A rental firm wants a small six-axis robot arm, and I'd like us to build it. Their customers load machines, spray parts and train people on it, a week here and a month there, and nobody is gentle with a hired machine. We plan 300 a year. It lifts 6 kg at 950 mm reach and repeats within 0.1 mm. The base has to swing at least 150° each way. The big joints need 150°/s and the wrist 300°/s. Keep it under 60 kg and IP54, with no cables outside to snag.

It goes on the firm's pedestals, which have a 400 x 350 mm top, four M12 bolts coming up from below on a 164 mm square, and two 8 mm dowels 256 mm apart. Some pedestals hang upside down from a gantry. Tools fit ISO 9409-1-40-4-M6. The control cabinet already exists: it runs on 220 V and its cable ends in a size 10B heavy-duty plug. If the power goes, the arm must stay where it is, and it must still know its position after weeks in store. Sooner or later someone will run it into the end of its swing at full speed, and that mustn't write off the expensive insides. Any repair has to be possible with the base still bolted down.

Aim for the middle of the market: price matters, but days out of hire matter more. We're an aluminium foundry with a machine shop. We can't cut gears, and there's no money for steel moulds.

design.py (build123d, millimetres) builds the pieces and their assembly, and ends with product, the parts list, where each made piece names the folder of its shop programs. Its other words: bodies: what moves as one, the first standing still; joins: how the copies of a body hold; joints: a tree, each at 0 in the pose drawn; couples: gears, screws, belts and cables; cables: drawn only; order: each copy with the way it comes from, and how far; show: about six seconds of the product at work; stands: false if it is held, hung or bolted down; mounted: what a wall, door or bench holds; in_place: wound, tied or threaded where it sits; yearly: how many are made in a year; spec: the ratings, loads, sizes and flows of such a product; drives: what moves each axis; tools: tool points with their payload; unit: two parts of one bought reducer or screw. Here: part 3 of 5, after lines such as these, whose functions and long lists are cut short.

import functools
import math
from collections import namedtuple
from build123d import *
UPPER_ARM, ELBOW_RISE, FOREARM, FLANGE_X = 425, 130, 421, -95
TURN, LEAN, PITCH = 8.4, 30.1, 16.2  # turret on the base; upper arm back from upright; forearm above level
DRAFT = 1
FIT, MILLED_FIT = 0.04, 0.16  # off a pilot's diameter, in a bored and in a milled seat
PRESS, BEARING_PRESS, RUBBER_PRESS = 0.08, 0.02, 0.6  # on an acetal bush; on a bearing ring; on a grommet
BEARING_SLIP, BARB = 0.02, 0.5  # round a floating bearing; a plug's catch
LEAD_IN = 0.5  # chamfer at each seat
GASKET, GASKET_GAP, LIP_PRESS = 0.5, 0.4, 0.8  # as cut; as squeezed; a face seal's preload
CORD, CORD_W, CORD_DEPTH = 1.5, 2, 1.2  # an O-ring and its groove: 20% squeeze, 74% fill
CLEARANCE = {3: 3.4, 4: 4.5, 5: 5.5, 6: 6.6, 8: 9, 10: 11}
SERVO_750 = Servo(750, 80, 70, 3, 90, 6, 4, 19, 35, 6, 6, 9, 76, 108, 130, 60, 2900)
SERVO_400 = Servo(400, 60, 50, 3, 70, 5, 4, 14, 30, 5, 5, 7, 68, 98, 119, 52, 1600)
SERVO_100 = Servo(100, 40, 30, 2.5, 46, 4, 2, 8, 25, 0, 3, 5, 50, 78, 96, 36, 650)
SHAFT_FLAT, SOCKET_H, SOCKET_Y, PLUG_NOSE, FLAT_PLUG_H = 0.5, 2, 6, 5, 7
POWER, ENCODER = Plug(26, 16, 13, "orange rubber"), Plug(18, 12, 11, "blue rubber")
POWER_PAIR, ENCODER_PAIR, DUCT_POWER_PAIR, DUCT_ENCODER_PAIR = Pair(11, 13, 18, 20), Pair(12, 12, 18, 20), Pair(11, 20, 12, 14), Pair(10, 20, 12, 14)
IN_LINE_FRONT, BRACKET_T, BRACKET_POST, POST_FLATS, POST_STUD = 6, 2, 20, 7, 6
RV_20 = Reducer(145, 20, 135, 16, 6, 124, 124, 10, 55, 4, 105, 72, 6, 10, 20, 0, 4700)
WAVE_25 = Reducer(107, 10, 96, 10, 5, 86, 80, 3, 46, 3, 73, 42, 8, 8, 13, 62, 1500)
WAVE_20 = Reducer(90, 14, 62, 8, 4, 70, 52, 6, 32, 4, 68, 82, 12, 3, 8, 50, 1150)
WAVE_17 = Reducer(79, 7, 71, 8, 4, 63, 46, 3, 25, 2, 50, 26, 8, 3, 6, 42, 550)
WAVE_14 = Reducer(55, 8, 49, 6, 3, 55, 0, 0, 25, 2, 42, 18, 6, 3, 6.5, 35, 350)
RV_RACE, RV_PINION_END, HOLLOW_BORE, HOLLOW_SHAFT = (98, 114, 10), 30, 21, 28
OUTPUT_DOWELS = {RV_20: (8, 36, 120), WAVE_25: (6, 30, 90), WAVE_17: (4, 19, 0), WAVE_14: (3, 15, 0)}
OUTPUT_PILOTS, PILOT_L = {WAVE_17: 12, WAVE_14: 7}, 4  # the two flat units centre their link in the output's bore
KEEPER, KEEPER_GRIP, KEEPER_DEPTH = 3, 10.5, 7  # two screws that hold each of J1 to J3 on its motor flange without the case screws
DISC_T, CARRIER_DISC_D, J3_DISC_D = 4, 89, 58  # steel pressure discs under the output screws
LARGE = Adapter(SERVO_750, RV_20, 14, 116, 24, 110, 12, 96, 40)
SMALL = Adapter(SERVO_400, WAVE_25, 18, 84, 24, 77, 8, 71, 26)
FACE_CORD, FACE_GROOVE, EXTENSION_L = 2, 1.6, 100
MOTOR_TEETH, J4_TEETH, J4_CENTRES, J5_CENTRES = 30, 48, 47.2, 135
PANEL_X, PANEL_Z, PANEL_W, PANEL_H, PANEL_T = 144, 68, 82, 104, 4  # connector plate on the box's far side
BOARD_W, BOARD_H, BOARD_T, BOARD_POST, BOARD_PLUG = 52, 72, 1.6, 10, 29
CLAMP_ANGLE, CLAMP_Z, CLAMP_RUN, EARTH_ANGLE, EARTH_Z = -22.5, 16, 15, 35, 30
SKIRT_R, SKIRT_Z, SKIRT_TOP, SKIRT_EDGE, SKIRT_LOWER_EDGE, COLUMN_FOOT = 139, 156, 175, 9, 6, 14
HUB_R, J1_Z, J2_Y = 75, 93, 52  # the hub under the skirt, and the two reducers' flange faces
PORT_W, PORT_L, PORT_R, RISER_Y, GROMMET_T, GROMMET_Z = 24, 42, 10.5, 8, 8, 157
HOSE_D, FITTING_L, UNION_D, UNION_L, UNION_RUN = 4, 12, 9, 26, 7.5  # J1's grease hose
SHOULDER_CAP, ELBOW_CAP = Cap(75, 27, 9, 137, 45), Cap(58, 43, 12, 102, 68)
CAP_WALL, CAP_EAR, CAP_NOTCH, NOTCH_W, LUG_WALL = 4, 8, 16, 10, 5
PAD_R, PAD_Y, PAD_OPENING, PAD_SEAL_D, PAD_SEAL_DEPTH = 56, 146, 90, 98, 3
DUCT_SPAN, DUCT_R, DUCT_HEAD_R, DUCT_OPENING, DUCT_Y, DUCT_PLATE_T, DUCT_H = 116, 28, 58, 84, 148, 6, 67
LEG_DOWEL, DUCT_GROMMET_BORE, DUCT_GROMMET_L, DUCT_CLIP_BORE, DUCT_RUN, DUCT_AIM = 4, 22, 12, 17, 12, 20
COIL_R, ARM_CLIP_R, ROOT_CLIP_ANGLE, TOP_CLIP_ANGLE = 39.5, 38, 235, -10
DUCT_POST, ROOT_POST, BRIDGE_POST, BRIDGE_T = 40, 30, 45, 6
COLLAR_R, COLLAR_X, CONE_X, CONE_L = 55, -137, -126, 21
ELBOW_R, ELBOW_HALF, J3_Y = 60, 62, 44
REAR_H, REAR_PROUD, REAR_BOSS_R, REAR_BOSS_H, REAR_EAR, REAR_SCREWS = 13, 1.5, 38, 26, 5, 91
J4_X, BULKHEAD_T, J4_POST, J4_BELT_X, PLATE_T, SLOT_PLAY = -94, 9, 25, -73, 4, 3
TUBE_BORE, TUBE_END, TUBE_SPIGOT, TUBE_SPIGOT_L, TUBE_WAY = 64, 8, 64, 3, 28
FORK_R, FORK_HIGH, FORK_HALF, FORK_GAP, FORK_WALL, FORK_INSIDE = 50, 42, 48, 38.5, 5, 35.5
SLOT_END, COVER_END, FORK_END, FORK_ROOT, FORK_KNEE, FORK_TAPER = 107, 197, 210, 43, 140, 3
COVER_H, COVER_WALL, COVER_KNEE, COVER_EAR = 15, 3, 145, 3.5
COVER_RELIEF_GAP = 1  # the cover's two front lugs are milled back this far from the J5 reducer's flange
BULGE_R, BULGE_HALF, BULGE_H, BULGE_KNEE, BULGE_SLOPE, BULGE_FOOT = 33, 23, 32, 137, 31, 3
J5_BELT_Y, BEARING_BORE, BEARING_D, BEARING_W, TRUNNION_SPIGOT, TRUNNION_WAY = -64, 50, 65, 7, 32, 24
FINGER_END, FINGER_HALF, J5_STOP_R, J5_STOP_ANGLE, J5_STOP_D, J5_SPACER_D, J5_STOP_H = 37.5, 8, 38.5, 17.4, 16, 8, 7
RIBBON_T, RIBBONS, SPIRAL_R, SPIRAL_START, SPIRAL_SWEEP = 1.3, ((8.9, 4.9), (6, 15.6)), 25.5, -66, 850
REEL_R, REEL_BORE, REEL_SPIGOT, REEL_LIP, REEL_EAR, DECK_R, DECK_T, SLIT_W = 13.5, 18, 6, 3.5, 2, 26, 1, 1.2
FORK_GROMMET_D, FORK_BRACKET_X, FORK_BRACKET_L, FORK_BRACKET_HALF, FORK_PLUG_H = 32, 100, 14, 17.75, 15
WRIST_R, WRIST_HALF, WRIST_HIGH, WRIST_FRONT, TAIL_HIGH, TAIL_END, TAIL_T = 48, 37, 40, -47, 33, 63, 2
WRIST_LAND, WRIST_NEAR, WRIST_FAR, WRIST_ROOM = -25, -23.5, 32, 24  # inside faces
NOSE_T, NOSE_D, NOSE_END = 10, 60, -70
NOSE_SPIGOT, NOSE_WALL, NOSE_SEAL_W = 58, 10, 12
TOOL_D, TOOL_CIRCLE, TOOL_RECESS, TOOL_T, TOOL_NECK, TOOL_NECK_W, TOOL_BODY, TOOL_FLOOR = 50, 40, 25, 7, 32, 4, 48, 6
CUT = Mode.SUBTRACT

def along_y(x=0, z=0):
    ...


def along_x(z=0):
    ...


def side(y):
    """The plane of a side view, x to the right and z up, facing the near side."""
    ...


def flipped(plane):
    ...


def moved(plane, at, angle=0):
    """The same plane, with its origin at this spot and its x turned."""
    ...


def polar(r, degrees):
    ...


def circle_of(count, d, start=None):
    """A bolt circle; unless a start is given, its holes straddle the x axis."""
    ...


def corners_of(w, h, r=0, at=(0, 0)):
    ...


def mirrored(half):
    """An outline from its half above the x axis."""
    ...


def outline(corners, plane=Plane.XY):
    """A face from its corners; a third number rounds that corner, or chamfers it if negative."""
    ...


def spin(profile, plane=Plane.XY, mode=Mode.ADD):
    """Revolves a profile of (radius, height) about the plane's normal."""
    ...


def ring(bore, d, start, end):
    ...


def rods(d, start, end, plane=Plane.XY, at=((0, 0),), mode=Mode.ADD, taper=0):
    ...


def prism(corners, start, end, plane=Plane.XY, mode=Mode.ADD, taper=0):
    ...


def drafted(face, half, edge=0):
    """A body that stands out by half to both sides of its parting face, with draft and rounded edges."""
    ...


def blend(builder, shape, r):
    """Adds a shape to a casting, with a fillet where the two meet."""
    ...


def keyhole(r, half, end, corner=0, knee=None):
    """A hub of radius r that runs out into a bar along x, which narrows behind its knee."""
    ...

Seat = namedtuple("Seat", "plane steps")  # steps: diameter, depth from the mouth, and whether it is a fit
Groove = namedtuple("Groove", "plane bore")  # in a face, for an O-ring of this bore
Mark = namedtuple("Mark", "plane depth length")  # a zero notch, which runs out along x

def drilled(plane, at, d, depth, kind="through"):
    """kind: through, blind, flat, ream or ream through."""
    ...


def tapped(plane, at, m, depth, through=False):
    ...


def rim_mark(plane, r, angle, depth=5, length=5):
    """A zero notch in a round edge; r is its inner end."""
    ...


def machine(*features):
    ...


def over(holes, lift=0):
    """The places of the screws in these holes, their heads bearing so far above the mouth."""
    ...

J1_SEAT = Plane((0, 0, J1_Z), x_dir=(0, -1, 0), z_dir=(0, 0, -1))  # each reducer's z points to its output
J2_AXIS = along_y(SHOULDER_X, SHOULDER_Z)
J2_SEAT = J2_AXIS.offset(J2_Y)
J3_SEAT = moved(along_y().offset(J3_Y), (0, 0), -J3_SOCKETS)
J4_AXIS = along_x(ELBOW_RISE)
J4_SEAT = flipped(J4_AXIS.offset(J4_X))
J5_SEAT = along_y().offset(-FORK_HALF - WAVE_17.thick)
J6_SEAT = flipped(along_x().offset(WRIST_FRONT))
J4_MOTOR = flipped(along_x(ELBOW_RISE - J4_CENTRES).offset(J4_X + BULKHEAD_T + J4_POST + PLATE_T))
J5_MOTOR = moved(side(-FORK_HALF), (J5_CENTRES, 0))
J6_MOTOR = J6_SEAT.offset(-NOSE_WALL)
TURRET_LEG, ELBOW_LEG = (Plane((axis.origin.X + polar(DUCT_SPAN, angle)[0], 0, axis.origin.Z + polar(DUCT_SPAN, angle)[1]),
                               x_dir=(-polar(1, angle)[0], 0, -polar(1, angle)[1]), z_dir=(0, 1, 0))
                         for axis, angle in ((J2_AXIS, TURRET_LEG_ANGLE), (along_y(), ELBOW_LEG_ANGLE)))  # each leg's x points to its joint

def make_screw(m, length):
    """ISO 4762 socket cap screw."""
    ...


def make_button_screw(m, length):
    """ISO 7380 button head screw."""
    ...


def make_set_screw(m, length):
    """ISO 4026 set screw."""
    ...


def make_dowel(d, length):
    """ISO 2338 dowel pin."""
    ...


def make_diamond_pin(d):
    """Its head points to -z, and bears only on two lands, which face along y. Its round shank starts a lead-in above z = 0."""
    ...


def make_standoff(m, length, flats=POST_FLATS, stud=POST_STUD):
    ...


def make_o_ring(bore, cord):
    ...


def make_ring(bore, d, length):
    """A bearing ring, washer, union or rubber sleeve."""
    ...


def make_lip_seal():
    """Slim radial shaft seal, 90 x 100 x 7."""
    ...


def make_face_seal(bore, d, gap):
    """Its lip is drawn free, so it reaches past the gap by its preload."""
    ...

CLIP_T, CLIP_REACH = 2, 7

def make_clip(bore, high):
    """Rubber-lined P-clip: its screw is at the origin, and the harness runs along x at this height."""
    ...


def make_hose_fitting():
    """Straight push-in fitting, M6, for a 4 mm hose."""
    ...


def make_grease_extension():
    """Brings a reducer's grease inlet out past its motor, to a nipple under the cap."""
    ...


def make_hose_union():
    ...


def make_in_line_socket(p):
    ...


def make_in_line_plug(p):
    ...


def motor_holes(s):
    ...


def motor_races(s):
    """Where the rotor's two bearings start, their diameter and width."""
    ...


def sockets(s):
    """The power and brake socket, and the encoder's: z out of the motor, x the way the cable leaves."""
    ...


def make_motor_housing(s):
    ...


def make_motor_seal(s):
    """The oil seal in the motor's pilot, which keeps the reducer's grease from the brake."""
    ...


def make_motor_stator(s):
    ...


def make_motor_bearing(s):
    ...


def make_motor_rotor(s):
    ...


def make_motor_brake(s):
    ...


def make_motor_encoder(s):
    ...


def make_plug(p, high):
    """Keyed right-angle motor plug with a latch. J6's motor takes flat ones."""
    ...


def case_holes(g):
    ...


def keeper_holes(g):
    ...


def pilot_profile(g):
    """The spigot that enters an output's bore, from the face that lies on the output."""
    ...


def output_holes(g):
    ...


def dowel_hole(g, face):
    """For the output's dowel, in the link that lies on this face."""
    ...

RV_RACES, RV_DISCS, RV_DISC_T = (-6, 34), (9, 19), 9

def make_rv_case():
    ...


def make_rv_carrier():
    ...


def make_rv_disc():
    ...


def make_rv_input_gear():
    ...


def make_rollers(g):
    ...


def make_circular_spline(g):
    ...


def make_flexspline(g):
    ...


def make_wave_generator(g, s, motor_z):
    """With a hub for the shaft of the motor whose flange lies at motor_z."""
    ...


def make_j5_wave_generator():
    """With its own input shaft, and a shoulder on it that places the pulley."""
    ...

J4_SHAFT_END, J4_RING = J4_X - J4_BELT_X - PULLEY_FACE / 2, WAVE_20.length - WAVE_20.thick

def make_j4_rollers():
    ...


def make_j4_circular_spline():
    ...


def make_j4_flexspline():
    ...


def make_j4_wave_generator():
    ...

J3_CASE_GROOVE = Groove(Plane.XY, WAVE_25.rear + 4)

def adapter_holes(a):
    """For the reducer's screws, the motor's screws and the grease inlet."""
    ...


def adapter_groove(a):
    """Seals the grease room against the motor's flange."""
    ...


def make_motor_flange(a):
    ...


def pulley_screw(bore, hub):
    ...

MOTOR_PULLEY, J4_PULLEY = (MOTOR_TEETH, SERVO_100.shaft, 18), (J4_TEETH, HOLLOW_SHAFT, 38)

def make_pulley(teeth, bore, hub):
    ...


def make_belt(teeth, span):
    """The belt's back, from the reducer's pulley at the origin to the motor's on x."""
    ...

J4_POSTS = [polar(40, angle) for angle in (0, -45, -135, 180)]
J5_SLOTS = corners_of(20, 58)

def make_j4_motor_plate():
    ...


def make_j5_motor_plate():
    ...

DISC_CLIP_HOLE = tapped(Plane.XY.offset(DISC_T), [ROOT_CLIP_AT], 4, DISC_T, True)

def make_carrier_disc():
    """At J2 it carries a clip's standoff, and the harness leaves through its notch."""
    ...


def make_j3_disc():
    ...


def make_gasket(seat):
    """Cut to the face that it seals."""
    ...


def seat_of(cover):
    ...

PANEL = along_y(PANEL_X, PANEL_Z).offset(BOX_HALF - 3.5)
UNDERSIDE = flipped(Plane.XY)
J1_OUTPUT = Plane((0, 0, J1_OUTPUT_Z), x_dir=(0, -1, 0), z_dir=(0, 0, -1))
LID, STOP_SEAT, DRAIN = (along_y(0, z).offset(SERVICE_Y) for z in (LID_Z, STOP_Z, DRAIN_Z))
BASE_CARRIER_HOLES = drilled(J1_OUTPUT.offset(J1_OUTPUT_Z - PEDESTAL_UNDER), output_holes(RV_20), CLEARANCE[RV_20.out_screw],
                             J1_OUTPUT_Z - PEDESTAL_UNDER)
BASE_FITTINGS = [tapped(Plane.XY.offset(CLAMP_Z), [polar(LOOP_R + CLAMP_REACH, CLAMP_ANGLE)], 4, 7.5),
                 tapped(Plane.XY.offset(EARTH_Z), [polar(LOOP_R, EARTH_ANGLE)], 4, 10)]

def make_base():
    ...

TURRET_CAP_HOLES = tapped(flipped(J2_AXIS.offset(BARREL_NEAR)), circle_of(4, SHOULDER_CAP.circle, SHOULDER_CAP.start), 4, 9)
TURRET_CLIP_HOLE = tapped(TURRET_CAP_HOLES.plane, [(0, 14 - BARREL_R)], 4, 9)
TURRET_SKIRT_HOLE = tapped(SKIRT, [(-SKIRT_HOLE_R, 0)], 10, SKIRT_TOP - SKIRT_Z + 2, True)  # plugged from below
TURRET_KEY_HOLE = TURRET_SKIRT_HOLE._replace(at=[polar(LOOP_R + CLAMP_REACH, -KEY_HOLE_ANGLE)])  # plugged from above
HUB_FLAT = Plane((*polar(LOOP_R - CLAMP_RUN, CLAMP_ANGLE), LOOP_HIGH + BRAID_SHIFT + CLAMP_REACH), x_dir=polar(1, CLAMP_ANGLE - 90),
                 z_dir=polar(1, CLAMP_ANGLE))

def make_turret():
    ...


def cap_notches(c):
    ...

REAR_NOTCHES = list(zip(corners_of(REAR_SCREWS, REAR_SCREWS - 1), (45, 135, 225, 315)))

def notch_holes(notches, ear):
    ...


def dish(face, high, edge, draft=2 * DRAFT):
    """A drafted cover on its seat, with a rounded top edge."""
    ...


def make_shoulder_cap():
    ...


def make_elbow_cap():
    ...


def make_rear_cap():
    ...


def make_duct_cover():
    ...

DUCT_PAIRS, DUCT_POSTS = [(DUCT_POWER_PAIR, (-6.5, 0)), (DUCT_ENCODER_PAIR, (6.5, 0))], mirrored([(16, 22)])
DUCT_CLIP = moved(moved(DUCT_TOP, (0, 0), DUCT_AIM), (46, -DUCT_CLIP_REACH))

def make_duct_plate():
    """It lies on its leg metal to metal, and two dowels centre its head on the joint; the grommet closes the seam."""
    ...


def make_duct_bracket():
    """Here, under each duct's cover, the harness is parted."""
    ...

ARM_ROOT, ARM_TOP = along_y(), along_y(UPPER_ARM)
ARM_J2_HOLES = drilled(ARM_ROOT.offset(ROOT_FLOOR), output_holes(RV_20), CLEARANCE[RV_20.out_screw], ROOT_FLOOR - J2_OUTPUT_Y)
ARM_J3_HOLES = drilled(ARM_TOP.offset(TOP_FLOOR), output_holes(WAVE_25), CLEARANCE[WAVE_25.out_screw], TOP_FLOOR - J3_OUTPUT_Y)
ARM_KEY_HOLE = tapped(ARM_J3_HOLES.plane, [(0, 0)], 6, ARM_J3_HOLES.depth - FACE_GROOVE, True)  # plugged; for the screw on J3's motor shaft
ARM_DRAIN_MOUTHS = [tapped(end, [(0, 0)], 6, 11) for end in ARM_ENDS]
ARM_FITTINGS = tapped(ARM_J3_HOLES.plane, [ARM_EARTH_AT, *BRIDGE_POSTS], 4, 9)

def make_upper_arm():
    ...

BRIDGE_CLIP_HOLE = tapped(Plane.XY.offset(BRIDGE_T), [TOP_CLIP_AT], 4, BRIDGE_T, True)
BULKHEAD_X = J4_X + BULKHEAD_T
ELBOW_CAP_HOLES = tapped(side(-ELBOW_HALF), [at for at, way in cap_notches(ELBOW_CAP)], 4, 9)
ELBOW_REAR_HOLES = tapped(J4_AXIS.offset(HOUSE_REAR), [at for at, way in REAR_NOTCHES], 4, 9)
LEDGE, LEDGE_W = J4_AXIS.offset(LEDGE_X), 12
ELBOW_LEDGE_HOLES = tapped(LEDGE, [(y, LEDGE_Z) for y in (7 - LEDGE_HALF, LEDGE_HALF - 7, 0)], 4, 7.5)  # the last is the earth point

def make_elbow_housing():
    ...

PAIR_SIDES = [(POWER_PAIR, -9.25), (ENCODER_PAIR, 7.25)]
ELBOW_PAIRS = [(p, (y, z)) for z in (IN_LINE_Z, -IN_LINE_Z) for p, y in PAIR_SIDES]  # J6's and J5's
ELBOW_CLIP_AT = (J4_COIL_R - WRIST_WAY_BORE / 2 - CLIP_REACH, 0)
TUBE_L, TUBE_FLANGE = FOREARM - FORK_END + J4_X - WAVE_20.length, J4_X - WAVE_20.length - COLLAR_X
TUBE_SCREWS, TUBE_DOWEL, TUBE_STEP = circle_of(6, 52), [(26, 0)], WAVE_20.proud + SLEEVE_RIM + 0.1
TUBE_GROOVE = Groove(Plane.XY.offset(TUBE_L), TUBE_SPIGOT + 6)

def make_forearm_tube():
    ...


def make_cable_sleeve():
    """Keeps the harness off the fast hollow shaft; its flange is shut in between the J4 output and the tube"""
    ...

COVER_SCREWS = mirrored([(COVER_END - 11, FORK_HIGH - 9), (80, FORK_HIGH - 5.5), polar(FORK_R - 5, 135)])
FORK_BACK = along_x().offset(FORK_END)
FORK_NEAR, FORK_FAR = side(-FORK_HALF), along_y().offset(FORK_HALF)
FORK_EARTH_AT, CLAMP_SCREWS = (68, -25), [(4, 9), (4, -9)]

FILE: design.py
RIBBON_CLAMP = moved(moved(FORK_FAR, polar(SPIRAL_R, SPIRAL_START), SPIRAL_START + 90), (48, 0))  # on the spiral's tangent
FORK_BRACKET_SCREWS = mirrored([(FORK_BRACKET_X - FORK_BRACKET_L + 5, 11)])
FORK_TUBE_SEAT = Seat(FORK_BACK, [(TUBE_SPIGOT, TUBE_SPIGOT_L + 0.5, True), (FORK_GROMMET_D, TUBE_SPIGOT_L + 0.5 + GROMMET_T, False)])
FORK_WAY = drilled(FORK_BACK, [(0, 0)], TUBE_WAY, 19)
FORK_TUBE_HOLES = tapped(FORK_BACK.offset(-TUBE_SPIGOT_L - 0.5), TUBE_SCREWS, 5, 11)
FORK_DOWEL_HOLE = drilled(FORK_BACK.offset(-TUBE_SPIGOT_L - 0.5), TUBE_DOWEL, 5, 7, "ream")
FORK_J5_SEAT = Seat(FORK_NEAR, [(WAVE_17.body, FORK_HALF - FORK_GAP, True)])
FORK_J5_HOLES = tapped(FORK_NEAR, case_holes(WAVE_17), WAVE_17.screw, FORK_HALF - FORK_GAP, True)
FORK_PLATE_HOLES = tapped(FORK_NEAR, [(J5_CENTRES + x, z) for x, z in J5_SLOTS], 4, FORK_HALF - FORK_GAP, True)
# The J5 reducer locates the wrist along its axis, so the bearing's outer ring floats in a seat that is deeper than it.
FORK_BEARING_SEAT = Seat(FORK_FAR, [(BEARING_D + BEARING_SLIP, BEARING_W + 0.5, True), (WAVE_17.body + 0.2, FORK_HALF - FORK_GAP, False)])
FORK_COVER_HOLES = [tapped(FORK_NEAR, COVER_SCREWS, 3, 5.5), tapped(FORK_FAR, COVER_SCREWS, 3, 5.5)]
FORK_FITTINGS = tapped(FORK_FAR, [FORK_EARTH_AT, *FORK_BRACKET_SCREWS], 4, FORK_HALF - FORK_GAP, True)
FORK_CLAMP_HOLES = tapped(RIBBON_CLAMP, CLAMP_SCREWS, 4, FORK_HALF - FORK_GAP, True)
FORK_STOP_HOLES = tapped(FORK_FAR, mirrored([polar(J5_STOP_R, J5_STOP_ANGLE)]), 6, FORK_HALF - FORK_GAP, True)
FORK_MARK = Mark(Plane((0, FORK_GAP + 4.5, -FORK_R), x_dir=(0, -1, 0), z_dir=(0, 0, -1)), 1.5, 7)
FORK_WINDOWS = corners_of(47, 47, 4, (J5_CENTRES + 1, 0)), corners_of(64, 2 * FORK_INSIDE - 0.6, 6, (J5_CENTRES + 10, 0))


def cheeks(half, front, rear, high):
    """The width of a casting that parts at z = 0 and is milled on both sides."""
    return drafted(outline([(front, -half), (rear, -half), (rear, half), (front, half)]), high)

@functools.cache
def fork_skin(stock=0):
    with BuildPart() as skin:
        extrude(side(0) * keyhole(FORK_R, FORK_HIGH, COVER_END + stock, knee=FORK_KNEE), FORK_HALF + 2 * stock, both=True)
        if stock:
            add(cheeks(FORK_HALF + stock + 0.5, -FORK_R - 5, COVER_END + 0.4, FORK_R + 1), mode=Mode.INTERSECT)
        add(drafted(outline([(COVER_END - 10, -FORK_ROOT), (FORK_END + 10, -FORK_ROOT), (FORK_END + 10, FORK_ROOT), (COVER_END - 10, FORK_ROOT)]),
                    FORK_HIGH - 0.5, 7))
        prism([(FORK_END + 1.5 * stock, 0), (FORK_END + stock / 2, 60), (FORK_END + 20, 60), (FORK_END + 20, -60), (FORK_END + stock / 2, -60)], -60,
              60, side(0), CUT)
        for way in (1, -1):
            prism([(-FORK_R - 5, -FORK_GAP), (SLOT_END - 1, -FORK_GAP, 4), (SLOT_END - 1, FORK_GAP, 4), (-FORK_R - 5, FORK_GAP)], 0,
                  way * (FORK_R + 1), mode=CUT, taper=-DRAFT)
    return skin.part


@functools.cache
def fork_room(stock=0):
    with BuildPart() as room:
        prism(corners_of(2 * FORK_GAP, 2 * FORK_INSIDE, 4), SLOT_END + FORK_WALL, FORK_END - 19, along_x())
        fillet(room.faces().filter_by(Axis.X).edges(), 3)
        prism(FORK_WINDOWS[0], -12, 2 * stock, FORK_NEAR)
        prism(FORK_WINDOWS[1], -12, 2 * stock, FORK_FAR)
    return room.part


def make_fork():
    with BuildPart() as fork:
        add(fork_skin())
        add(fork_room(), mode=CUT)
        machine(FORK_TUBE_SEAT, FORK_WAY, FORK_TUBE_HOLES, FORK_DOWEL_HOLE, FORK_J5_SEAT, FORK_J5_HOLES, FORK_PLATE_HOLES,
                FORK_BEARING_SEAT, *FORK_COVER_HOLES, FORK_FITTINGS, FORK_CLAMP_HOLES, FORK_STOP_HOLES, FORK_MARK)
    return fork.part


FORK_BRACKET_H = FORK_PLUG_H + POWER_PAIR.high / 2 + 3


def make_fork_bracket():
    """Holds the plugs of J6's two ribbons, under the far cover"""
    toe, web, t = FORK_BRACKET_X - FORK_BRACKET_L, FORK_BRACKET_X, BRACKET_T
    with BuildPart() as bracket:
        prism([(toe, 0), (web + t, 0, 2 * t), (web + t, FORK_BRACKET_H), (web, FORK_BRACKET_H), (web, t, t), (toe, t)],
              -FORK_BRACKET_HALF, FORK_BRACKET_HALF, side(0))
        for p, y in PAIR_SIDES:
            prism(corners_of(p.wide, p.high + 0.2, at=(y, FORK_PLUG_H)), web, web + t, along_x(), CUT)
        rods(CLEARANCE[4], 0, t, at=FORK_BRACKET_SCREWS, mode=CUT)
    return bracket.part


def sloped(body, knee, high, degrees):
    """A cover's step, cut away toward the rear."""
    with BuildPart() as step:
        add(body)
        split(bisect_by=Plane((knee, 0, high), z_dir=(polar(1, 90 - degrees)[0], 0, polar(1, 90 - degrees)[1])), keep=Keep.BOTTOM)
    return step.part


def cover_body(inset):
    """The keyhole-shaped cover with its bulge over the belt."""
    end = COVER_END if not inset else COVER_END - 19
    with BuildPart() as body:
        add(sloped(dish(keyhole(FORK_R - inset, FORK_HIGH - inset, end, 8 - inset, FORK_KNEE), COVER_H - inset, 6 - inset), COVER_KNEE,
                   COVER_H - inset, 12))
        bulge = sloped(dish(keyhole(BULGE_R - inset, BULGE_HALF - inset, end - 2, 8), BULGE_H - inset, 6 - inset), BULGE_KNEE - inset / 3,
                       BULGE_H - inset, BULGE_SLOPE)
        if inset:
            add(bulge)
        else:
            blend(body, bulge, BULGE_FOOT)
    return body.part


COVER_COUNTERBORES = drilled(Plane.XY.offset(COVER_H), COVER_SCREWS, 6, COVER_H - COVER_EAR, "flat")
COVER_HOLES = drilled(Plane.XY.offset(COVER_EAR), COVER_SCREWS, CLEARANCE[3], COVER_EAR)
COVER_RELIEF = Seat(UNDERSIDE, [(WAVE_17.flange + 2 * COVER_RELIEF_GAP, WAVE_17.thick + COVER_RELIEF_GAP, False)])


def fork_cover_shell():
    with BuildPart() as room:
        add(cover_body(COVER_WALL + 0.2))
        rods(11.2, 0, COVER_H, UNDERSIDE.offset(-COVER_H), COVER_SCREWS, CUT, 2 * DRAFT)
    return cover_body(0), room.part


@functools.cache
def make_fork_cover():
    skin, room = fork_cover_shell()
    with BuildPart() as cover:
        add(skin)
        add(room, mode=CUT)
        machine(COVER_COUNTERBORES, COVER_HOLES, COVER_RELIEF)
    return cover.part


# ================================================================ wrist
J5_OUTPUT_Y = J5_SEAT.origin.Y + WAVE_17.length
NOSE_SCREWS, TAIL_SCREWS, TRUNNION_CIRCLE = corners_of(60, 66), corners_of(60, 57), 41
TRUNNION_SCREWS = circle_of(4, TRUNNION_CIRCLE)
WRIST_SIDE = along_y().offset(WRIST_HALF)
WRIST_J5_SEAT = Seat(side(-WRIST_HALF),
                     [(WAVE_17.body + 2, WRIST_HALF + J5_OUTPUT_Y - 1.5, False), (WAVE_17.output + 1, WRIST_HALF + J5_OUTPUT_Y, False)])
WRIST_J5_HOLES = drilled(side(J5_OUTPUT_Y), output_holes(WAVE_17), CLEARANCE[WAVE_17.out_screw], WRIST_LAND - J5_OUTPUT_Y)
WRIST_J5_GROOVE = Groove(WRIST_J5_HOLES.plane, OUTPUT_PILOTS[WAVE_17] + 3)  # keeps J5's grease from the screw holes
WRIST_J5_LAND = Seat(along_y().offset(WRIST_NEAR), [(TRUNNION_SPIGOT - 0.2, WRIST_NEAR - WRIST_LAND, False)])  # under the screws' heads
WRIST_TRUNNION_SEAT = Seat(WRIST_SIDE, [(TRUNNION_SPIGOT, WRIST_HALF - WRIST_FAR, True)])
WRIST_TRUNNION_HOLES = tapped(WRIST_SIDE, TRUNNION_SCREWS, 3, WRIST_HALF - WRIST_FAR, True)
WRIST_J5_DOWEL = dowel_hole(WAVE_17, along_y().offset(J5_OUTPUT_Y))._replace(depth=WRIST_NEAR - J5_OUTPUT_Y, drilled=WRIST_NEAR - J5_OUTPUT_Y,
                                                                             kind="ream through")
WRIST_TRUNNION_DOWEL = drilled(WRIST_SIDE, [(TRUNNION_CIRCLE / 2, 0)], 4, WRIST_HALF - WRIST_FAR, "ream through")
WRIST_MARK = rim_mark(WRIST_SIDE, WRIST_R - 2, 90)
WRIST_NOSE_SEAT = Seat(J6_SEAT, [(NOSE_SPIGOT, NOSE_WALL + 0.5, True)])
WRIST_NOSE_HOLES = tapped(J6_SEAT, NOSE_SCREWS, 4, 8)
WRIST_TAIL_HOLES = tapped(along_x().offset(TAIL_END), TAIL_SCREWS, 3, 7)
WRIST_WAY = corners_of(WRIST_FAR - WRIST_NEAR, 2 * WRIST_ROOM, 10, ((WRIST_FAR + WRIST_NEAR) / 2, 0))


@functools.cache
def wrist_skin(stock=0):
    with BuildPart() as skin:
        extrude(side(0) * keyhole(WRIST_R - 0.5, TAIL_HIGH, TAIL_END + 2 * stock), WRIST_HALF + 2 * stock, both=True)
        prism(corners_of(30, 2 * WRIST_HIGH, at=(WRIST_FRONT, 0)), -WRIST_HALF - 2 * stock, WRIST_HALF + 2 * stock, side(0))
        if stock:
            add(cheeks(WRIST_HALF + stock + 0.5, WRIST_FRONT - stock - 0.5, TAIL_END + stock + 0.5, WRIST_R + 1), mode=Mode.INTERSECT)
        else:
            split(bisect_by=J6_SEAT, keep=Keep.BOTTOM)
    return skin.part


@functools.cache
def wrist_room(stock=0):
    with BuildPart() as room:
        prism(WRIST_WAY, WRIST_FRONT - 2 * stock, TAIL_END + 2 * stock, along_x())
        prism(mirrored([(-28, WRIST_ROOM - 4), (-22, WRIST_R - 14, 6), (0, WRIST_R - 4, 24), (22, WRIST_R - 14, 6), (32, WRIST_ROOM - 4)]),
              WRIST_NEAR, WRIST_FAR, along_y())
    return room.part


def make_wrist_body():
    with BuildPart() as wrist:
        add(wrist_skin())
        add(wrist_room(), mode=CUT)
        machine(WRIST_J5_SEAT, WRIST_J5_HOLES, WRIST_J5_LAND, WRIST_TRUNNION_SEAT, WRIST_TRUNNION_HOLES, WRIST_NOSE_SEAT, WRIST_NOSE_HOLES,
                WRIST_TAIL_HOLES, WRIST_J5_DOWEL, WRIST_J5_GROOVE, WRIST_TRUNNION_DOWEL, WRIST_MARK)
        spin(pilot_profile(WAVE_17) + [(0, 0)], along_y().offset(J5_OUTPUT_Y))
    return wrist.part


TRUNNION_L, TRUNNION_RIM, JOURNAL_R, SHOULDER_R = FORK_HALF - WRIST_HALF, 6, (BEARING_BORE + BEARING_PRESS) / 2, BEARING_BORE / 2 + 2
TRUNNION_TOP = Plane.XY.offset(TRUNNION_L + TRUNNION_RIM)
TRUNNION_PROFILE = [(TRUNNION_WAY / 2, -3, -1), (TRUNNION_SPIGOT / 2 - FIT / 2, -3, -LEAD_IN), (TRUNNION_SPIGOT / 2 - FIT / 2, 0),
                    (JOURNAL_R, 0, -LEAD_IN), (JOURNAL_R, TRUNNION_L), (SHOULDER_R, TRUNNION_L), (SHOULDER_R, TRUNNION_L + 1),
                    (FINGER_END + 1.5, TRUNNION_L + 1), (FINGER_END + 1.5, TRUNNION_L + TRUNNION_RIM),
                    (TRUNNION_WAY / 2, TRUNNION_L + TRUNNION_RIM, -2)]
TRUNNION_HOLES = drilled(TRUNNION_TOP, TRUNNION_SCREWS, CLEARANCE[3], TRUNNION_L + TRUNNION_RIM)
TRUNNION_COUNTERBORES = drilled(TRUNNION_TOP, TRUNNION_SCREWS, 6, 5.5, "flat")
TRUNNION_DOWEL = drilled(TRUNNION_TOP, WRIST_TRUNNION_DOWEL.at, 4, TRUNNION_L + TRUNNION_RIM, "ream through")
TRUNNION_EARTH_HOLE = tapped(TRUNNION_TOP, [(-TRUNNION_CIRCLE / 2, 0)], 4, 10)
TRUNNION_REEL_HOLES = tapped(TRUNNION_TOP, circle_of(2, TRUNNION_CIRCLE), 3, 7)


def finger_face():
    """The trunnion's rim, with the finger that meets J5's two stops."""
    return Rot(0, 0, 180) * keyhole(SHOULDER_R + 0.5, FINGER_HALF, FINGER_END, 1)


def make_trunnion():
    """Carries the wrist in the far cheek's 6810 bearing, and lets J6's ribbons in"""
    with BuildPart() as trunnion:
        spin(TRUNNION_PROFILE)
        extrude(finger_face(), 2 * TRUNNION_L, both=True, mode=Mode.INTERSECT)
        machine(TRUNNION_HOLES, TRUNNION_COUNTERBORES, TRUNNION_DOWEL, TRUNNION_EARTH_HOLE, TRUNNION_REEL_HOLES)
    return trunnion.part


REEL_H, DECK_Z, SLIT_ANGLE = sum(RIBBONS[1]), (sum(RIBBONS[0]) + RIBBONS[1][1] - DECK_T) / 2, (SPIRAL_START - SPIRAL_SWEEP) % 360 - 25
CLAMP_L, CLAMP_WALL, CLAMP_FOOT = 12, 2.4, 4


def make_ribbon_reel():
    """J6's ribbons wind on it, one on each side of its deck. They drop into the slit, which pinches them, and go down its bore"""
    slit = moved(Plane.XY, (0, 0), SLIT_ANGLE)
    with BuildPart() as reel:
        with BuildSketch() as ears:
            SlotCenterToCenter(TRUNNION_CIRCLE, 8, rotation=90)
        extrude(ears.sketch, REEL_EAR)
        rods(2 * REEL_R, 0, REEL_H)
        rods(TRUNNION_WAY - 0.4, -REEL_SPIGOT, 0)
        rods(2 * DECK_R, DECK_Z, DECK_Z + DECK_T)
        rods(REEL_BORE, -REEL_SPIGOT, REEL_H, mode=CUT)
        prism(corners_of(2 * DECK_R, SLIT_W, at=(DECK_R, 0)), -REEL_SPIGOT, REEL_H, slit, CUT)
        lip = slit.from_local_coords((REEL_R, SLIT_W / 2, DECK_Z + DECK_T / 2))
        fillet(reel.edges().filter_by(Axis.Z).sort_by_distance(lip)[:2], REEL_LIP)
        prism(corners_of(REEL_R, 6, at=(-REEL_R, 0)), -REEL_SPIGOT, 6.5, mode=CUT)  # for the earth lug
        rods(CLEARANCE[3], 0, REEL_EAR, at=TRUNNION_REEL_HOLES.at, mode=CUT)
        rods(7, DECK_Z, REEL_H, at=TRUNNION_REEL_HOLES.at, mode=CUT)  # for screw and key
    return reel.part


def make_ribbon_clamp():
    """Pinches the ribbons' outer ends between two leaves, on the fork's far cheek"""
    x, y = CLAMP_SCREWS[0]
    with BuildPart() as clamp:
        prism(mirrored([(x + 4.5, y + 4.5, 4), (x - 4.5, y + 4.5, 4), (-CLAMP_L / 2, SLIT_W / 2 + CLAMP_WALL)]), 0, CLAMP_FOOT)
        with BuildSketch(Plane.XY.offset(CLAMP_FOOT)):
            with Locations(*mirrored([(0, (SLIT_W + CLAMP_WALL) / 2)])):
                SlotOverall(CLAMP_L, CLAMP_WALL)
        extrude(amount=TRUNNION_RIM + REEL_H - CLAMP_FOOT)
        prism(corners_of(CLAMP_L - CLAMP_WALL, SLIT_W + CLAMP_WALL), CLAMP_FOOT, TRUNNION_RIM + RIBBONS[0][1])
        rods(CLEARANCE[4], 0, CLAMP_FOOT, at=CLAMP_SCREWS, mode=CUT)
    return clamp.part


def tail_face(opening=None):
    with BuildSketch() as sketch:
        RectangleRounded(2 * WRIST_HALF, 2 * TAIL_HIGH, 2)
        if opening:
            add(outline(opening), mode=CUT)
        with Locations(*TAIL_SCREWS):
            Circle(CLEARANCE[3] / 2, mode=CUT)
    return sketch.face()


def make_tail_cover():
    with BuildPart() as cover:
        extrude(tail_face(), TAIL_T)
    return cover.part


NOSE_L, NOSE_OUTLINE = WRIST_FRONT - NOSE_END, corners_of(2 * WRIST_HALF, 2 * WRIST_HIGH, 2)
NOSE_BACK = UNDERSIDE.offset(NOSE_WALL)
NOSE_SEAT = Seat(Plane.XY.offset(NOSE_L), [(WAVE_14.body, NOSE_L, True)])
NOSE_PILOT = Seat(NOSE_BACK, [(SERVO_100.pilot, NOSE_WALL, True)])
NOSE_CASE_HOLES = drilled(NOSE_BACK, circle_of(WAVE_14.count, WAVE_14.circle, -15), CLEARANCE[WAVE_14.screw], NOSE_WALL)
NOSE_CASE_HEADS = drilled(NOSE_BACK, NOSE_CASE_HOLES.at, 6, 3.5, "flat")
NOSE_MOTOR_HOLES = tapped(NOSE_BACK, circle_of(2, SERVO_100.circle, -45), SERVO_100.screw, NOSE_WALL, True)
NOSE_HOLES = drilled(Plane.XY.offset(NOSE_T), NOSE_SCREWS, CLEARANCE[4], NOSE_T)
NOSE_HEADS = drilled(Plane.XY.offset(NOSE_T), NOSE_SCREWS, 8, 4.5, "flat")
NOSE_GROOVE, NOSE_MARK = Groove(NOSE_BACK, SERVO_100.pilot + 3), rim_mark(NOSE_SEAT.plane, NOSE_D / 2 - 1, 0)


def make_wrist_nose():
    """Holds the J6 reducer in front and its motor behind. It bears on its four corners, with a gasket in a recess between them."""
    with BuildPart() as nose:
        prism(NOSE_OUTLINE, 0, NOSE_T)
        rods(NOSE_D, NOSE_T, NOSE_L)
        spin([(0, -NOSE_WALL), (NOSE_SPIGOT / 2 - FIT / 2, -NOSE_WALL, -LEAD_IN), (NOSE_SPIGOT / 2 - FIT / 2, 0), (0, 0)])
        spin(ring(NOSE_SPIGOT - FIT, NOSE_SPIGOT - FIT + 2 * NOSE_SEAL_W, 0, GASKET_GAP), mode=CUT)
        machine(NOSE_SEAT, NOSE_PILOT, NOSE_CASE_HOLES, NOSE_CASE_HEADS, NOSE_MOTOR_HOLES, NOSE_HOLES, NOSE_HEADS, NOSE_GROOVE, NOSE_MARK)
    return nose.part


def nose_face():
    with BuildSketch() as sketch:
        Circle(NOSE_SPIGOT / 2 + NOSE_SEAL_W - 0.5)
        add(outline(NOSE_OUTLINE), mode=Mode.INTERSECT)
        Circle(NOSE_SPIGOT / 2 + 0.2, mode=CUT)
    return sketch.face()


TOOL_L = WRIST_FRONT - WAVE_14.length - FLANGE_X
TOOL_RIM, TOOL_RIM_R = 1.5, WAVE_14.output / 2 + 0.5  # a rim shields the gap round the output
TOOL_PROFILE = [*pilot_profile(WAVE_14), (TOOL_RIM_R, 0), (TOOL_RIM_R, -TOOL_RIM), (TOOL_BODY / 2, -TOOL_RIM, -LEAD_IN),
                (TOOL_BODY / 2, TOOL_L - TOOL_T - TOOL_NECK_W), (TOOL_NECK / 2, TOOL_L - TOOL_T - TOOL_NECK_W),
                (TOOL_NECK / 2, TOOL_L - TOOL_T), (TOOL_D / 2, TOOL_L - TOOL_T), (TOOL_D / 2, TOOL_L, -LEAD_IN),
                (TOOL_RECESS / 2, TOOL_L, -LEAD_IN), (TOOL_RECESS / 2, TOOL_FLOOR), (0, TOOL_FLOOR)]
TOOL_THREADS = tapped(Plane.XY.offset(TOOL_L), circle_of(4, TOOL_CIRCLE), 6, TOOL_T, True)
TOOL_DOWEL = drilled(Plane.XY.offset(TOOL_L), [(0, -TOOL_CIRCLE / 2)], 6, TOOL_T, "ream through")
TOOL_HOLES = drilled(UNDERSIDE, output_holes(WAVE_14), CLEARANCE[WAVE_14.out_screw], TOOL_FLOOR)
TOOL_OUTPUT_DOWEL, TOOL_GROOVE = dowel_hole(WAVE_14, Plane.XY), Groove(UNDERSIDE, 9)
TOOL_MARK = rim_mark(UNDERSIDE.offset(TOOL_RIM), TOOL_BODY / 2 - 1.2, 0)


def make_tool_flange():
    with BuildPart() as flange:
        spin(TOOL_PROFILE)
        machine(TOOL_THREADS, TOOL_DOWEL, TOOL_HOLES, TOOL_OUTPUT_DOWEL, TOOL_GROOVE, TOOL_MARK)
    return flange.part


# ================================================================ places
BASE, TURRET = Rot(0, 0, -TURN), Location()
ARM = Pos(J2_AXIS.origin) * Rot(0, LEAN - 90, 0)
ELBOW = Pos((ARM * Pos(UPPER_ARM, 0, 0)).position) * Rot(0, PITCH, 0)
WRIST = ELBOW * Pos(-FOREARM, 0, ELBOW_RISE)
J1, J2, J3, J4, J5, J6 = (link * seat.location for link,
                          seat in ((TURRET, J1_SEAT), (TURRET, J2_SEAT), (ELBOW, J3_SEAT), (ELBOW, J4_SEAT), (WRIST, J5_SEAT), (WRIST, J6_SEAT)))


def up(z):
    return Pos(0, 0, z)


M1, M2, M3 = J1 * up(-LARGE.length), J2 * up(-LARGE.length), J3 * up(-SMALL.length)
M4, M5, M6 = ELBOW * J4_MOTOR.location, WRIST * J5_MOTOR.location, WRIST * J6_MOTOR.location
MOTORS = list(zip((M1, M2, M3, M4, M5, M6), (SERVO_750, SERVO_750, SERVO_400, SERVO_100, SERVO_100, SERVO_100)))
CARRIERS = BASE * J1_OUTPUT.offset(-RV_20.length).location, ARM * ARM_ROOT.offset(J2_Y).location
J3_OUTPUT, J6_CASE, TUBE, TOOL = ARM * ARM_TOP.offset(J3_Y).location, J6 * Rot(0, 0, -15), J4 * up(WAVE_20.length), J6 * up(WAVE_14.length)
J4_WHEEL, J5_INPUT = ELBOW * J4_AXIS.offset(J4_BELT_X).location, J5 * Rot(0, 0, -90)
PULLEYS = M4 * up(J4_MOTOR.origin.X - J4_BELT_X), M5 * up(J5_MOTOR.origin.Y - J5_BELT_Y), J5_INPUT * up(J5_BELT_Y - J5_SEAT.origin.Y)
DUCTS = TURRET_LEG.offset(DUCT_Y).location, ELBOW * ELBOW_LEG.offset(DUCT_Y).location
DUCT_LIDS = [duct * up(DUCT_PLATE_T + GASKET_GAP) for duct in DUCTS]
DISCS = BASE * BASE_CARRIER_HOLES.plane.location, ARM * ARM_J2_HOLES.plane.location, ARM * ARM_J3_HOLES.plane.location
FORK_LIDS = [WRIST * face.offset(GASKET_GAP).location for face in (FORK_NEAR, FORK_FAR)]
SHOULDER_LID = TURRET_CAP_HOLES.plane.offset(GASKET_GAP).location
ELBOW_LID, REAR_LID = (ELBOW * holes.plane.offset(GASKET_GAP).location for holes in (ELBOW_CAP_HOLES, ELBOW_REAR_HOLES))
TAIL_LID = WRIST * WRIST_TAIL_HOLES.plane.offset(GASKET_GAP).location
PANEL_LID, BATTERY_LID = (BASE * plane.offset(GASKET_GAP).location for plane in (PANEL, LID))
CONNECTOR, BOARD_POSTS = PANEL_LID * up(PANEL_T + GASKET_GAP), BATTERY_LID * UNDERSIDE.location * Rot(0, 0, -90)
BLOCK, TRUNNION = BASE * STOP_SEAT.location, WRIST * WRIST_SIDE.location
REEL = TRUNNION * TRUNNION_TOP.location
ELBOW_BRACKET, FORK_BRACKET = ELBOW * LEDGE.location, WRIST * FORK_FAR.location
DUCT_BRACKETS, BRIDGE = [duct * up(DUCT_PLATE_T + BRACKET_POST) for duct in DUCTS], DISCS[2] * up(BRIDGE_POST)
LOOP_CLIPS = BASE * over(BASE_FITTINGS[0])[0] * Rot(0, 0, CLAMP_ANGLE + 90), HUB_FLAT.location
DUCT_CLIPS = [duct * DUCT_CLIP.location * up(DUCT_POST) for duct in DUCTS] + [
    DISCS[1] * over(DISC_CLIP_HOLE, ROOT_POST)[0] * Rot(0, 0, ROOT_CLIP_ANGLE - 90),
    BRIDGE * over(BRIDGE_CLIP_HOLE)[0] * Rot(0, 0, TOP_CLIP_ANGLE - 90)]
ELBOW_CLIP, UNION_CLIP = ELBOW_BRACKET * Pos(*ELBOW_CLIP_AT, BRACKET_T + BRACKET_POST) * Rot(0, 0, -90), over(TURRET_CLIP_HOLE)[0]
CLIPS = LOOP_CLIPS[0], *DUCT_CLIPS[:2], ELBOW_CLIP, UNION_CLIP, LOOP_CLIPS[1], *DUCT_CLIPS[2:]
UNION = UNION_CLIP * Pos(0, UNION_D / 2 + CLIP_REACH, UNION_RUN) * flipped(along_x()).location
IN_LINES = ([(p, ELBOW_BRACKET * Pos(*at, BRACKET_T)) for p, at in ELBOW_PAIRS]
            + [(p, FORK_BRACKET * flipped(along_x(FORK_PLUG_H).offset(FORK_BRACKET_X)).location * Pos(y, 0)) for p, y in PAIR_SIDES]
            + [(p, bracket * Rot(0, 0, DUCT_AIM - 90) * Pos(*at, BRACKET_T)) for bracket in DUCT_BRACKETS for p, at in DUCT_PAIRS])
# The earth points of base, upper arm, elbow, fork and wrist, each with the ways that its lugs point.
EARTH_POINTS = [(BASE * over(BASE_FITTINGS[1])[0], (-30,)), (ARM * over(ARM_FITTINGS)[0], (150, 200)),
                (ELBOW * over(ELBOW_LEDGE_HOLES, BRACKET_T)[2], (-50, -110)), (WRIST * over(FORK_FITTINGS)[0], (0, 75)),
                (TRUNNION * over(TRUNNION_EARTH_HOLE)[0], (0,))]
LUGS = [at * up(0.5 + k) * Rot(0, 0, angle) for at, angles in EARTH_POINTS for k, angle in enumerate(angles)]
HEAD_DOWN = Rot(180, 0, 0)


def pattern(frames, spots, z=0, turn=Location()):
    return [frame * Pos(*spot, z) * turn for frame in frames for spot in spots]


def within(frame, holes, lift=0):
    return [frame * place for place in over(holes, lift)]


def seated(frame, groove):
    """An O-ring in its groove."""
    return frame * groove.plane.offset(-CORD_DEPTH / 2).location * make_o_ring(groove.bore, CORD)


def output_dowel(g):
    """It is pressed into the link with its lands across the radius, so that it clocks the output and leaves the centring to the spigot."""
    d, r, angle = OUTPUT_DOWELS[g]
    return Rot(0, 0, angle) * Pos(r, 0, g.length) * make_diamond_pin(d)


def motor_screws(s, *frames):
    return pattern(frames, motor_holes(s), -s.flange, HEAD_DOWN)


def motor_bearings(s, *frames):
    return [frame * up(z) for frame in frames for z in motor_races(s)[0]]


CAP_SCREWS = [at for lid, c in ((SHOULDER_LID, SHOULDER_CAP), (ELBOW_LID, ELBOW_CAP)) for at in within(lid, notch_holes(cap_notches(c), CAP_EAR))]
GREASE_INLETS = [within(at, adapter_holes(a)[2])[0] for at, a in ((J1, LARGE), (J2, LARGE), (J3, SMALL))]
GREASE_PLUGS = [within(ARM, holes, -1)[0] for holes in (*ARM_DRAIN_MOUTHS, ARM_KEY_HOLE)]
BRACKET_SCREWS = (within(ELBOW, ELBOW_LEDGE_HOLES, BRACKET_T)[:2] + within(WRIST, FORK_FITTINGS, BRACKET_T)[1:]
                  + pattern(DUCT_BRACKETS, DUCT_POSTS, BRACKET_T))

KEEPERS = [at for frame, a in ((J1, LARGE), (J2, LARGE), (J3, SMALL)) for at in pattern([frame], keeper_holes(a.reducer), -KEEPER_GRIP, HEAD_DOWN)]
SKIRT_PLUGS = over(TURRET_SKIRT_HOLE)[0], over(TURRET_KEY_HOLE, SKIRT_Z + 1 - SKIRT_TOP)[0] * HEAD_DOWN
J5_STOPS = within(WRIST, FORK_STOP_HOLES)
PULLEY_SCREWS = [within(at, pulley_screw(*p[1:]), -SHAFT_FLAT)[0] for at, p in zip((*PULLEYS, J4_WHEEL), [MOTOR_PULLEY] * 3 + [J4_PULLEY])]

if __name__ == "__main__":
    motor_parts = make_motor_housing, make_motor_stator, make_motor_bearing, make_motor_rotor, make_motor_brake, make_motor_encoder, make_motor_seal
    big, mid, small = ([make(s) for make in motor_parts] for s in (SERVO_750, SERVO_400, SERVO_100))
    plug = {p: make_plug(p, p.high) for p in (POWER, ENCODER)}
    in_line_socket, in_line_plug = ({p: make(p) for p, at in IN_LINES} for make in (make_in_line_socket, make_in_line_plug))
    large_flange, pulley, carrier_disc = make_motor_flange(LARGE), make_pulley(*MOTOR_PULLEY), make_carrier_disc()
    rv_case, rv_carrier, rv_disc = make_rv_case(), make_rv_carrier(), make_rv_disc()
    rv_gear, rv_bearing, rv_dowel = make_rv_input_gear(), make_ring(*RV_RACE), output_dowel(RV_20)
    duct_plate, duct_cover, duct_clip = make_duct_plate(), make_duct_cover(), make_clip(DUCT_CLIP_BORE, DUCT_RUN)
    duct_gasket, fork_gasket, duct_bracket = make_gasket(seat_of(duct_cover)), make_gasket(seat_of(make_fork_cover())), make_duct_bracket()
    duct_seal = make_face_seal(PAD_SEAL_D - 6, PAD_SEAL_D, DUCT_Y - PAD_Y + PAD_SEAL_DEPTH)
    rv_spigot_ring, rv_face_ring = make_o_ring(RV_20.rear, CORD), make_o_ring(LARGE.seal - 2 * FACE_CORD, FACE_CORD)
    board_post, plate_post = make_standoff(3, BOARD_POST, 5.5, PANEL_T), make_standoff(5, J4_POST, 8, 8)
    bracket_post, duct_post, bridge_post = (make_standoff(4, length) for length in (BRACKET_POST, DUCT_POST, BRIDGE_POST))
    assembly = Compound(children=[
        BASE * make_base(),  # Base-1
        TURRET * make_turret(),  # Turret-1
        ARM * make_upper_arm(),  # Upper arm-1
        ELBOW * make_elbow_housing(),  # Elbow housing-1
        TUBE * make_forearm_tube(),  # Forearm tube-1
        WRIST * make_fork(),  # Fork-1
        WRIST * make_wrist_body(),  # Wrist body-1
        J6 * make_wrist_nose(),  # Wrist nose-1
        J6 * up(GASKET_GAP) * make_gasket(nose_face()),  # Nose gasket-1
        TOOL * make_tool_flange(),  # Tool flange-1

        SHOULDER_LID * make_shoulder_cap(),  # Shoulder cap-1
        SHOULDER_LID * make_gasket(seat_of(make_shoulder_cap())),  # Shoulder gasket-1
        ELBOW_LID * make_elbow_cap(),  # Elbow cap-1
        ELBOW_LID * make_gasket(seat_of(make_elbow_cap())),  # Elbow gasket-1
        *[at * make_screw(4, 16) for at in CAP_SCREWS],  # Cap screw
        REAR_LID * make_rear_cap(),  # Rear cap-1
        REAR_LID * make_gasket(seat_of(make_rear_cap())),  # Rear gasket-1
        *[at * make_screw(4, 12) for at in within(REAR_LID, notch_holes(REAR_NOTCHES, REAR_EAR))],  # Rear cap screw
        *[at * make_fork_cover() for at in FORK_LIDS],  # Fork cover
        *[at * fork_gasket for at in FORK_LIDS],  # Fork gasket
        *[at * make_screw(3, 8) for at in pattern(FORK_LIDS, COVER_SCREWS, COVER_EAR)],  # Fork cover screw
        TAIL_LID * make_tail_cover(),  # Tail cover-1
        TAIL_LID * make_gasket(tail_face(WRIST_WAY)),  # Tail gasket-1
        *[at * make_button_screw(3, 8) for at in pattern([TAIL_LID], TAIL_SCREWS, TAIL_T)],  # Tail screw

        *[at * big[0] for at in (M1, M2)],  # Servo 750 housing
        *[at * big[1] for at in (M1, M2)],  # Servo 750 stator
        *[at * big[2] for at in motor_bearings(SERVO_750, M1, M2)],  # Servo 750 bearing
        *[at * big[3] for at in (M1, M2)],  # Servo 750 rotor
        *[at * big[4] for at in (M1, M2)],  # Servo 750 brake
        *[at * big[5] for at in (M1, M2)],  # Servo 750 encoder
        *[at * big[6] for at in (M1, M2)],  # Servo 750 oil seal
        M3 * mid[0],  # Servo 400 housing-1
        M3 * mid[1],  # Servo 400 stator-1
        *[at * mid[2] for at in motor_bearings(SERVO_400, M3)],  # Servo 400 bearing
        M3 * mid[3],  # Servo 400 rotor-1
        M3 * mid[4],  # Servo 400 brake-1
        M3 * mid[5],  # Servo 400 encoder-1
        M3 * mid[6],  # Servo 400 oil seal-1
        *[at * small[0] for at in (M4, M5, M6)],  # Servo 100 housing
        *[at * small[1] for at in (M4, M5, M6)],  # Servo 100 stator
        *[at * small[2] for at in motor_bearings(SERVO_100, M4, M5, M6)],  # Servo 100 bearing
        *[at * small[3] for at in (M4, M5, M6)],  # Servo 100 rotor
        *[at * small[4] for at in (M4, M5, M6)],  # Servo 100 brake
        *[at * small[5] for at in (M4, M5, M6)],  # Servo 100 encoder
        *[at * small[6] for at in (M4, M5, M6)],  # Servo 100 oil seal
        M6 * sockets(SERVO_100)[POWER].location * make_plug(POWER, FLAT_PLUG_H),  # Flat power plug-1
        M6 * sockets(SERVO_100)[ENCODER].location * make_plug(ENCODER, FLAT_PLUG_H),  # Flat encoder plug-1
        *[at * sockets(s)[POWER].location * plug[POWER] for at, s in MOTORS[:5]],  # Power plug
        *[at * sockets(s)[ENCODER].location * plug[ENCODER] for at, s in MOTORS[:5]],  # Encoder plug
        *[at * make_screw(6, 20) for at in motor_screws(SERVO_750, M1, M2)],  # Servo 750 screw
        *[at * make_screw(5, 20) for at in motor_screws(SERVO_400, M3)],  # Servo 400 screw
        *[at * make_screw(4, 10) for at in motor_screws(SERVO_100, M4, M5, M6)],  # Servo 100 screw

        *[at * large_flange for at in (J1, J2)],  # Large motor flange
        *[at * rv_case for at in (J1, J2)],  # RV case
        *[at * up(z) * rv_bearing for at in (J1, J2) for z in RV_RACES],  # RV main bearing
        *[at * rv_carrier for at in CARRIERS],  # RV carrier
        *[at * up(z) * rv_disc for at in CARRIERS for z in RV_DISCS],  # RV disc
        *[at * rv_gear for at in (J1, J2)],  # RV input gear
        *[at * up(RV_PINION_END) * make_screw(6, 30) for at in (J1, J2)],  # Input gear screw
        *[at * make_screw(6, 45) for at in pattern((J1, J2), case_holes(RV_20), RV_20.thick)],  # RV case screw
        *[at * make_screw(KEEPER, 16) for at in KEEPERS],  # Keeper screw
        *[at * rv_dowel for at in CARRIERS],  # RV dowel
        *[at * carrier_disc for at in DISCS[:2]],  # Carrier disc
        *[at * make_screw(10, 35) for at in pattern(DISCS[:2], output_holes(RV_20), DISC_T)],  # RV carrier screw
        *[at * up(-1) * rv_spigot_ring for at in (J1, J2)],  # RV spigot O-ring
        *[at * up(RV_20.length + FACE_GROOVE / 2) * rv_face_ring for at in (J1, J2)],  # RV face O-ring
        *[at * make_set_screw(6, 8) for at in GREASE_PLUGS],  # Grease plug
        BASE * DRAIN.location * make_set_screw(12, 12),  # Drain plug-1
        *[at * make_set_screw(10, 10) for at in SKIRT_PLUGS],  # Skirt plug
        *[at * make_grease_extension() for at in GREASE_INLETS[1:]],  # Grease extension
        *[seated(at, adapter_groove(LARGE)) for at in (J1, J2)],  # Servo 750 O-ring
        GREASE_INLETS[0] * make_hose_fitting(),  # Hose fitting-1
        UNION * make_hose_union(),  # Hose union-1
        UNION_CLIP * make_clip(UNION_D, UNION_RUN),  # Union clip-1

        J3 * make_motor_flange(SMALL),  # Small motor flange-1
        J3 * make_circular_spline(WAVE_25),  # J3 circular spline-1
        J3 * make_rollers(WAVE_25),  # J3 crossed rollers-1
        J3_OUTPUT * make_flexspline(WAVE_25),  # J3 flexspline-1
        J3 * make_wave_generator(WAVE_25, SERVO_400, -SMALL.length),  # J3 wave generator-1
        M3 * up(SERVO_400.reach + SERVO_400.tip - 1) * make_screw(5, 12),  # J3 shaft screw-1
        *[at * make_screw(5, 40) for at in pattern([J3], case_holes(WAVE_25), WAVE_25.thick)],  # J3 case screw
        J3_OUTPUT * output_dowel(WAVE_25),  # J3 dowel-1
        DISCS[2] * make_j3_disc(),  # J3 disc-1
        *[at * make_screw(8, 30) for at in pattern(DISCS[2:], output_holes(WAVE_25), DISC_T)],  # J3 output screw
        seated(J3, J3_CASE_GROOVE),  # J3 case O-ring-1
        J3 * up(WAVE_25.length + FACE_GROOVE / 2) * make_o_ring(SMALL.seal - 2 * FACE_CORD, FACE_CORD),  # J3 face O-ring-1
        seated(J3, adapter_groove(SMALL)),  # Servo 400 O-ring-1

        J4 * make_j4_circular_spline(),  # J4 circular spline-1
        J4 * make_j4_rollers(),  # J4 crossed rollers-1
        J4 * make_j4_flexspline(),  # J4 flexspline-1
        J4 * make_j4_wave_generator(),  # J4 wave generator-1
        *[at * make_screw(4, 16) for at in pattern([J4], case_holes(WAVE_20), -BULKHEAD_T, HEAD_DOWN)],  # J4 case screw
        *[at * make_screw(3, 20) for at in pattern([J4], output_holes(WAVE_20), J4_RING, HEAD_DOWN)],  # J4 output screw
        TUBE * up(WAVE_20.proud) * make_cable_sleeve(),  # Cable sleeve-1
        ELBOW * J4_AXIS.offset(COLLAR_X).location * make_lip_seal(),  # Lip seal-1
        M4 * make_j4_motor_plate(),  # J4 motor plate-1
        *[at * plate_post for at in pattern([ELBOW * J4_AXIS.location], J4_POSTS, BULKHEAD_X)],  # Plate standoff
        *[at * make_screw(5, 12) for at in pattern([ELBOW * J4_AXIS.location], J4_POSTS, J4_MOTOR.origin.X)],  # J4 plate screw
        J4_WHEEL * make_pulley(*J4_PULLEY),  # Hollow pulley-1
        *[at * pulley for at in PULLEYS],  # Pulley
        *[at * make_set_screw(3, 5) for at in PULLEY_SCREWS],  # Pulley screw
        J4_WHEEL * Rot(0, 0, -90) * make_belt(J4_TEETH, J4_CENTRES),  # J4 belt-1
        *[at * make_screw(5, 20) for at in pattern([TUBE], TUBE_SCREWS, TUBE_L - TUBE_END, HEAD_DOWN)],  # Tube screw
        TUBE * Pos(*TUBE_DOWEL[0], TUBE_L - 2) * make_dowel(5, 10),  # Tube dowel-1
        seated(TUBE, TUBE_GROOVE),  # Tube O-ring-1

        J5 * make_circular_spline(WAVE_17),  # J5 circular spline-1
        J5 * make_rollers(WAVE_17),  # J5 crossed rollers-1
        J5 * make_flexspline(WAVE_17),  # J5 flexspline-1
        J5_INPUT * make_j5_wave_generator(),  # J5 wave generator-1
        *[at * make_button_screw(4, 16) for at in pattern([J5], case_holes(WAVE_17), 0, HEAD_DOWN)],  # J5 case screw
        *[at * make_screw(3, 10) for at in pattern([J5], output_holes(WAVE_17), WRIST_LAND - J5_SEAT.origin.Y)],  # J5 output screw
        J5 * output_dowel(WAVE_17),  # J5 dowel-1
        seated(WRIST, WRIST_J5_GROOVE),  # J5 face O-ring-1
        M5 * make_j5_motor_plate(),  # J5 motor plate-1
        *[at * make_screw(4, 12) for at in within(WRIST, FORK_PLATE_HOLES, PLATE_T)],  # J5 plate screw
        PULLEYS[2] * Rot(0, 0, 90) * make_belt(MOTOR_TEETH, J5_CENTRES),  # J5 belt-1
        TRUNNION * make_trunnion(),  # Trunnion-1
        *[at * make_screw(3, 16) for at in within(TRUNNION, TRUNNION_COUNTERBORES, -TRUNNION_COUNTERBORES.depth)],  # Trunnion screw
        within(WRIST, WRIST_TRUNNION_DOWEL, -4)[0] * make_dowel(4, 8),  # Trunnion dowel-1
        TRUNNION * up(TRUNNION_L - BEARING_W) * make_ring(BEARING_BORE, BEARING_BORE + 5, BEARING_W),  # Wrist bearing inner ring-1
        TRUNNION * up(TRUNNION_L - BEARING_W) * make_ring(BEARING_BORE + 5.1, BEARING_D, BEARING_W),  # Wrist bearing outer ring-1
